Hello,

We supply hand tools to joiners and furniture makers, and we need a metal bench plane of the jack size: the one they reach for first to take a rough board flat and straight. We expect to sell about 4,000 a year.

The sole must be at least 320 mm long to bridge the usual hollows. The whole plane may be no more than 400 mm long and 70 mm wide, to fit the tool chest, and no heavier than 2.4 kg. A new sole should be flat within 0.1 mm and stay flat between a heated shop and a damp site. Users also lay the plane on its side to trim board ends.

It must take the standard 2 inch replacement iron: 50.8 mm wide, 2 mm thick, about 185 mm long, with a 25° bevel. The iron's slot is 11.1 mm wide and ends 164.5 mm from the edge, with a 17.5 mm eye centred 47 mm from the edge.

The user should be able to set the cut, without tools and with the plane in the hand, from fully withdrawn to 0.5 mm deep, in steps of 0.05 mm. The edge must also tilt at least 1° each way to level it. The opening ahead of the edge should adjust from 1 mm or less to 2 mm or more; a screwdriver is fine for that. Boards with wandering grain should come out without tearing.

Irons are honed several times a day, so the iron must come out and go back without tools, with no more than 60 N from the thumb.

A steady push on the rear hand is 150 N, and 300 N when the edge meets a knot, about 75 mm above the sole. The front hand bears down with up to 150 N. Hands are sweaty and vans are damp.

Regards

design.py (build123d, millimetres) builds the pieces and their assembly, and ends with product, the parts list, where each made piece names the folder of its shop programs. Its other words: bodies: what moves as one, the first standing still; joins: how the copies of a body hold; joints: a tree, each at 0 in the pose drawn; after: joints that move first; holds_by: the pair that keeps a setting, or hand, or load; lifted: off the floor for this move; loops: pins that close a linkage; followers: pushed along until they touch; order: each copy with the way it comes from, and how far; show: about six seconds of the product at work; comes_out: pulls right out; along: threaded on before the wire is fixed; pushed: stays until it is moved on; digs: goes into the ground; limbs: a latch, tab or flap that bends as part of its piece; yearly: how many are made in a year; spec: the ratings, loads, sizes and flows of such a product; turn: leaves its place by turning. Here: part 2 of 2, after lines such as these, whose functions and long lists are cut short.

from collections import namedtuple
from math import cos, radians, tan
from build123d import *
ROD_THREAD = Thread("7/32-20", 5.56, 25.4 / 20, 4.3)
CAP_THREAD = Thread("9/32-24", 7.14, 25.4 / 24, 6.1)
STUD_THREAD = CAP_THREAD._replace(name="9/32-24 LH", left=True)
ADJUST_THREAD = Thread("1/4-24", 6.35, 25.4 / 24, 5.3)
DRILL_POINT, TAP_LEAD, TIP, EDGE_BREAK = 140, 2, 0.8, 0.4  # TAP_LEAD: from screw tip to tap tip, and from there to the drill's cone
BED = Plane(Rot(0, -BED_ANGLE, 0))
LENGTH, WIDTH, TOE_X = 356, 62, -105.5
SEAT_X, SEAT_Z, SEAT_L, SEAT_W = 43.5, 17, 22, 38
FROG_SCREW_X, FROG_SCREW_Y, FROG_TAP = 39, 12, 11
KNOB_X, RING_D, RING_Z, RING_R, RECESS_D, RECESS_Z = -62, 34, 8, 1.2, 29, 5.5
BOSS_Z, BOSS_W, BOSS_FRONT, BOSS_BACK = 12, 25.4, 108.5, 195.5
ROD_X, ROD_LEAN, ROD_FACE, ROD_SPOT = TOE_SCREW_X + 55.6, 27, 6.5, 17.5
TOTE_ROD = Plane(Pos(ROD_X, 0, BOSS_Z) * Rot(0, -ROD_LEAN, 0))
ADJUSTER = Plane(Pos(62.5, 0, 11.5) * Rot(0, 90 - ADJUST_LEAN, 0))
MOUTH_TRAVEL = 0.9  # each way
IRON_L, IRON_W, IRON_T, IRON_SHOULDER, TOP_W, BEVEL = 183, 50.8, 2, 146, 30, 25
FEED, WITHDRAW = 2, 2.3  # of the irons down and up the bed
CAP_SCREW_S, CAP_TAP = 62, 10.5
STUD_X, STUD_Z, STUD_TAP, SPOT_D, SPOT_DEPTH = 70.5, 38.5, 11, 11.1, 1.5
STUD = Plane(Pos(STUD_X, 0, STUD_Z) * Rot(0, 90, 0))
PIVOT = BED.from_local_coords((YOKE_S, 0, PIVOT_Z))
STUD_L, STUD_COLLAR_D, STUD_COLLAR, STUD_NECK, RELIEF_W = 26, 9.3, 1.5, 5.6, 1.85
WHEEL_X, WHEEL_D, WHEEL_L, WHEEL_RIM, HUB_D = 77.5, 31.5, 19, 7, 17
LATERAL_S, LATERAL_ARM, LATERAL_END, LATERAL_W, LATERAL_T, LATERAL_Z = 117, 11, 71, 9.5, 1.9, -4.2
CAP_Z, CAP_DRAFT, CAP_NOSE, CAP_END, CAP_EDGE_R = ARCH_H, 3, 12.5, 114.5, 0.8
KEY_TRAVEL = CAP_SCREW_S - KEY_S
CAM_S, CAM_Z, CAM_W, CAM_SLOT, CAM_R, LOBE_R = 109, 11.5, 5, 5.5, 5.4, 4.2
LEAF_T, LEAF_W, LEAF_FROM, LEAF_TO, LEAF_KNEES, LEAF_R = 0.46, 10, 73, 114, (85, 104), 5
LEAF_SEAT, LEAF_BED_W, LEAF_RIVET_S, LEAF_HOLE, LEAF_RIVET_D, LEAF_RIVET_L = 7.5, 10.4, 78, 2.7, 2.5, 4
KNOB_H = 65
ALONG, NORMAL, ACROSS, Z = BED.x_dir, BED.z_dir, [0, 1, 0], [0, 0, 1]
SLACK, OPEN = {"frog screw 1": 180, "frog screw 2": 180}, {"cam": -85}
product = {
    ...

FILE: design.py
    "joints": [
        # The frog screws are reached with the irons off, and come right out; only the half turn that frees the frog is listed
        *[{"name": f"frog screw {k}", "type": "screw", "on": "body", "moves": f"frog screw {k}", "at": [FROG_SCREW_X, y, SEAT_Z], "axis": Z,
           "pitch": ROD_THREAD.pitch, "range": [0, 180]} for k, y in ((1, -FROG_SCREW_Y), (2, FROG_SCREW_Y))],
        {"name": "mouth", "type": "screw", "on": "body", "moves": "adjuster", "at": ADJUSTER.origin, "axis": ADJUSTER.z_dir,
         "pitch": ADJUST_THREAD.pitch, "range": [-340, 340], "after": SLACK},
        {"name": "frog", "type": "slide", "on": "body", "moves": "frog", "at": [FROG_SCREW_X, 0, SEAT_Z], "axis": [1, 0, 0],
         "range": [-MOUTH_TRAVEL, MOUTH_TRAVEL], "after": SLACK, "holds_by": ["Washer-1", "Frog-1"]},
        # Depth and level are set with the plane in the hand, sighting along the sole
        {"name": "depth", "type": "screw", "on": "frog", "moves": "wheel", "at": STUD.origin, "axis": [1, 0, 0],
         "pitch": -STUD_THREAD.pitch, "range": [-1520, 360 * (WHEEL_X - STUD_X - STUD_COLLAR) / STUD_THREAD.pitch], "lifted": True},
        {"name": "yoke", "type": "hinge", "on": "frog", "moves": "yoke", "at": PIVOT, "axis": ACROSS, "range": [-12, 14]},
        # The rivet's drag keeps the lateral lever from flopping; the clamp on the irons holds their skew
        {"name": "lateral", "type": "hinge", "on": "frog", "moves": "lateral", "at": BED.from_local_coords((LATERAL_S, 0, LATERAL_Z)), "axis": NORMAL,
         "range": [-11, 11], "lifted": True, "holds_by": ["Lateral rivet-1", "Lateral lever-1"]},
        {"name": "irons", "type": "turn-slide", "on": "frog", "moves": "irons", "at": BED.from_local_coords((25, 0, -IRON_T)), "axis": ALONG, "about": NORMAL,
         "range": {"slide": [-FEED, WITHDRAW], "turn": [-1.4, 1.4]}, "holds_by": ["Lever cap-1", "Cap iron-1"]},
        # This screw sets the clamping force: it is run in to touch, and an eighth of a turn more that springs the lever cap, which is drawn straight
        {"name": "clamp", "type": "screw", "on": "frog", "moves": "cap screw", "at": BED.from_local_coords((CAP_SCREW_S, 0, 0)), "axis": NORMAL,
         "pitch": CAP_THREAD.pitch, "range": [0, 360 * (CAP_TAP - TAP_LEAD) / CAP_THREAD.pitch], "after": OPEN | {"lever cap": KEY_TRAVEL}, "comes_out": True},
        # At the end of its slide the lever cap lifts off over the screw's head, square to the bed
        {"name": "lever cap", "type": "slide", "on": "frog", "moves": "lever cap", "at": BED.from_local_coords((CAP_SCREW_S, 0, CAP_Z)), "axis": ALONG,
         "range": [0, KEY_TRAVEL], "after": OPEN, "comes_out": True, "holds_by": ["Lever cap screw-1", "Lever cap-1"]},
        {"name": "cam", "type": "hinge", "on": "lever cap", "moves": "cam", "at": BED.from_local_coords((CAM_S, 0, CAM_Z)), "axis": ACROSS,
         "range": [OPEN["cam"], 0], "holds_by": ["leaf", "Cam-1"]},
    ],
    "followers": [{"joint": "frog", "between": ["Adjusting tab-1", "Adjusting screw-1"], "pushed": True},
                  {"joint": "yoke", "between": ["Yoke-1", "Depth wheel-1"], "pushed": True},
                  {"joint": "irons.slide", "between": ["Cap iron-1", "Yoke-1"], "pushed": True},
                  {"joint": "leaf", "between": ["leaf", "Cam-1"], "toward": -1}],
    "loops": [{"type": "slot", "between": ["irons", "lateral"], "at": BED.from_local_coords((LATERAL_S - LATERAL_ARM, 0, -1)), "axis": NORMAL, "along": ALONG}],
    "limbs": [{"name": "leaf", "of": "Leaf spring-1", "box": [[LEAF_KNEES[0], -LEAF_W, 0], [LEAF_TO + 1, LEAF_W, LEAF_SEAT + 1]],
               "at": BED.from_local_coords((LEAF_KNEES[0], 0, LEAF_SEAT)), "axis": ACROSS, "range": [-10, 0.5]}],
    "digs": ["Iron-1", "Cap iron-1"],
    "spec": {"size": [LENGTH, WIDTH, None], "grams": 2150,
             "loads": [{"on": "Tote-1", "newtons": 300, "way": [-1, 0, 0], "at": [ROD_X - 10, 0, BOSS_Z + 65]},  # the push at a knot
                       {"on": "Knob-1", "newtons": 150, "way": [0, 0, -1], "at": [KNOB_X, 0, RECESS_Z + KNOB_H]},
                       {"joint": "cam", "newtons": 50}, {"joint": "lateral", "newtons": 50}, {"joint": "depth", "newton_metres": 1}]},
    "order": [
        {"put": ["Body-1"]},
        {"put": ["Adjusting screw-1"], "from": ADJUSTER.z_dir, "travel": 20},
        {"put": ["Knob rod-1"], "from": Z, "travel": 20},
        {"put": ["Knob-1"], "from": Z, "travel": 65},
        {"put": ["Barrel nut-1"], "from": Z, "travel": 20},
        {"put": ["Tote-1"], "from": Z, "travel": 30},
        {"put": ["Tote rod-1"], "from": TOTE_ROD.z_dir, "travel": 120},
        {"put": ["Barrel nut-2"], "from": TOTE_ROD.z_dir, "travel": 20},
        {"put": ["Toe screw-1"], "from": Z, "travel": 20},
        {"group": "frog", "steps": [
            {"put": ["Frog-1"]},
            {"put": ["Adjusting tab-1"], "from": ADJUSTER.z_dir, "travel": 20},
            {"put": ["Tab screw-1"], "from": ADJUSTER.z_dir, "travel": 30},
            {"put": ["Depth stud-1"], "from": [1, 0, 0], "travel": 30},
            {"group": "feed", "steps": [{"put": ["Depth wheel-1"]}, {"put": ["Yoke-1"], "from": Z, "travel": 25}]},
            {"put": ["@feed"], "from": [1, 0, 0], "travel": 45},
            {"put": ["Pin-1"], "from": [0, -1, 0], "travel": 35},
            {"group": "lateral", "steps": [{"put": ["Lateral lever-1"]}, {"put": ["Lateral disc-1"], "from": NORMAL, "travel": 10}]},
            {"put": ["@lateral"], "from": NORMAL, "travel": 20},
            {"put": ["Lateral rivet-1"], "from": NORMAL, "travel": 15}]},
        {"put": ["@frog"], "from": -ADJUSTER.x_dir, "travel": 60},
        {"put": ["Washer-1", "Washer-2"], "from": Z, "travel": 40},
        {"put": ["Frog screw-1", "Frog screw-2"], "from": Z, "travel": 50},
        {"group": "irons", "steps": [{"put": ["Cap iron-1"]}, {"put": ["Iron-1"], "from": -NORMAL, "travel": 10},
                                     {"put": ["Cap iron screw-1"], "from": -NORMAL, "travel": 10}]},
        {"put": ["@irons"], "path": [NORMAL * 2.9, [0, 0, 60]]},
        {"put": ["Lever cap screw-1"], "from": NORMAL, "travel": 30},
        {"group": "lever cap", "steps": [
            {"put": ["Lever cap-1"]},
            {"put": ["Leaf spring-1"], "from": -NORMAL, "travel": 10},
            {"put": ["Leaf rivet-1"], "from": -NORMAL, "travel": 10},
            {"put": ["Cam-1"], "from": ALONG, "travel": 20},
            {"put": ["Pin-2"], "from": [0, -1, 0], "travel": 25}]},
        {"put": ["@lever cap"], "path": [ALONG * KEY_TRAVEL, NORMAL * 30]},  # it goes on with the cam open, which is then shut
    ],
    "show": [{"move": {"depth": -720}, "seconds": 1.5}, {"move": {"lateral": 10}, "seconds": 0.6}, {"move": {"lateral": -10}, "seconds": 0.8},
             {"move": {"lateral": 0}, "seconds": 0.5}, {"move": {"depth": 0}, "seconds": 1}, {"move": {"cam": -80}, "seconds": 0.8}, {"move": {"cam": 0}, "seconds": 0.8}],
}
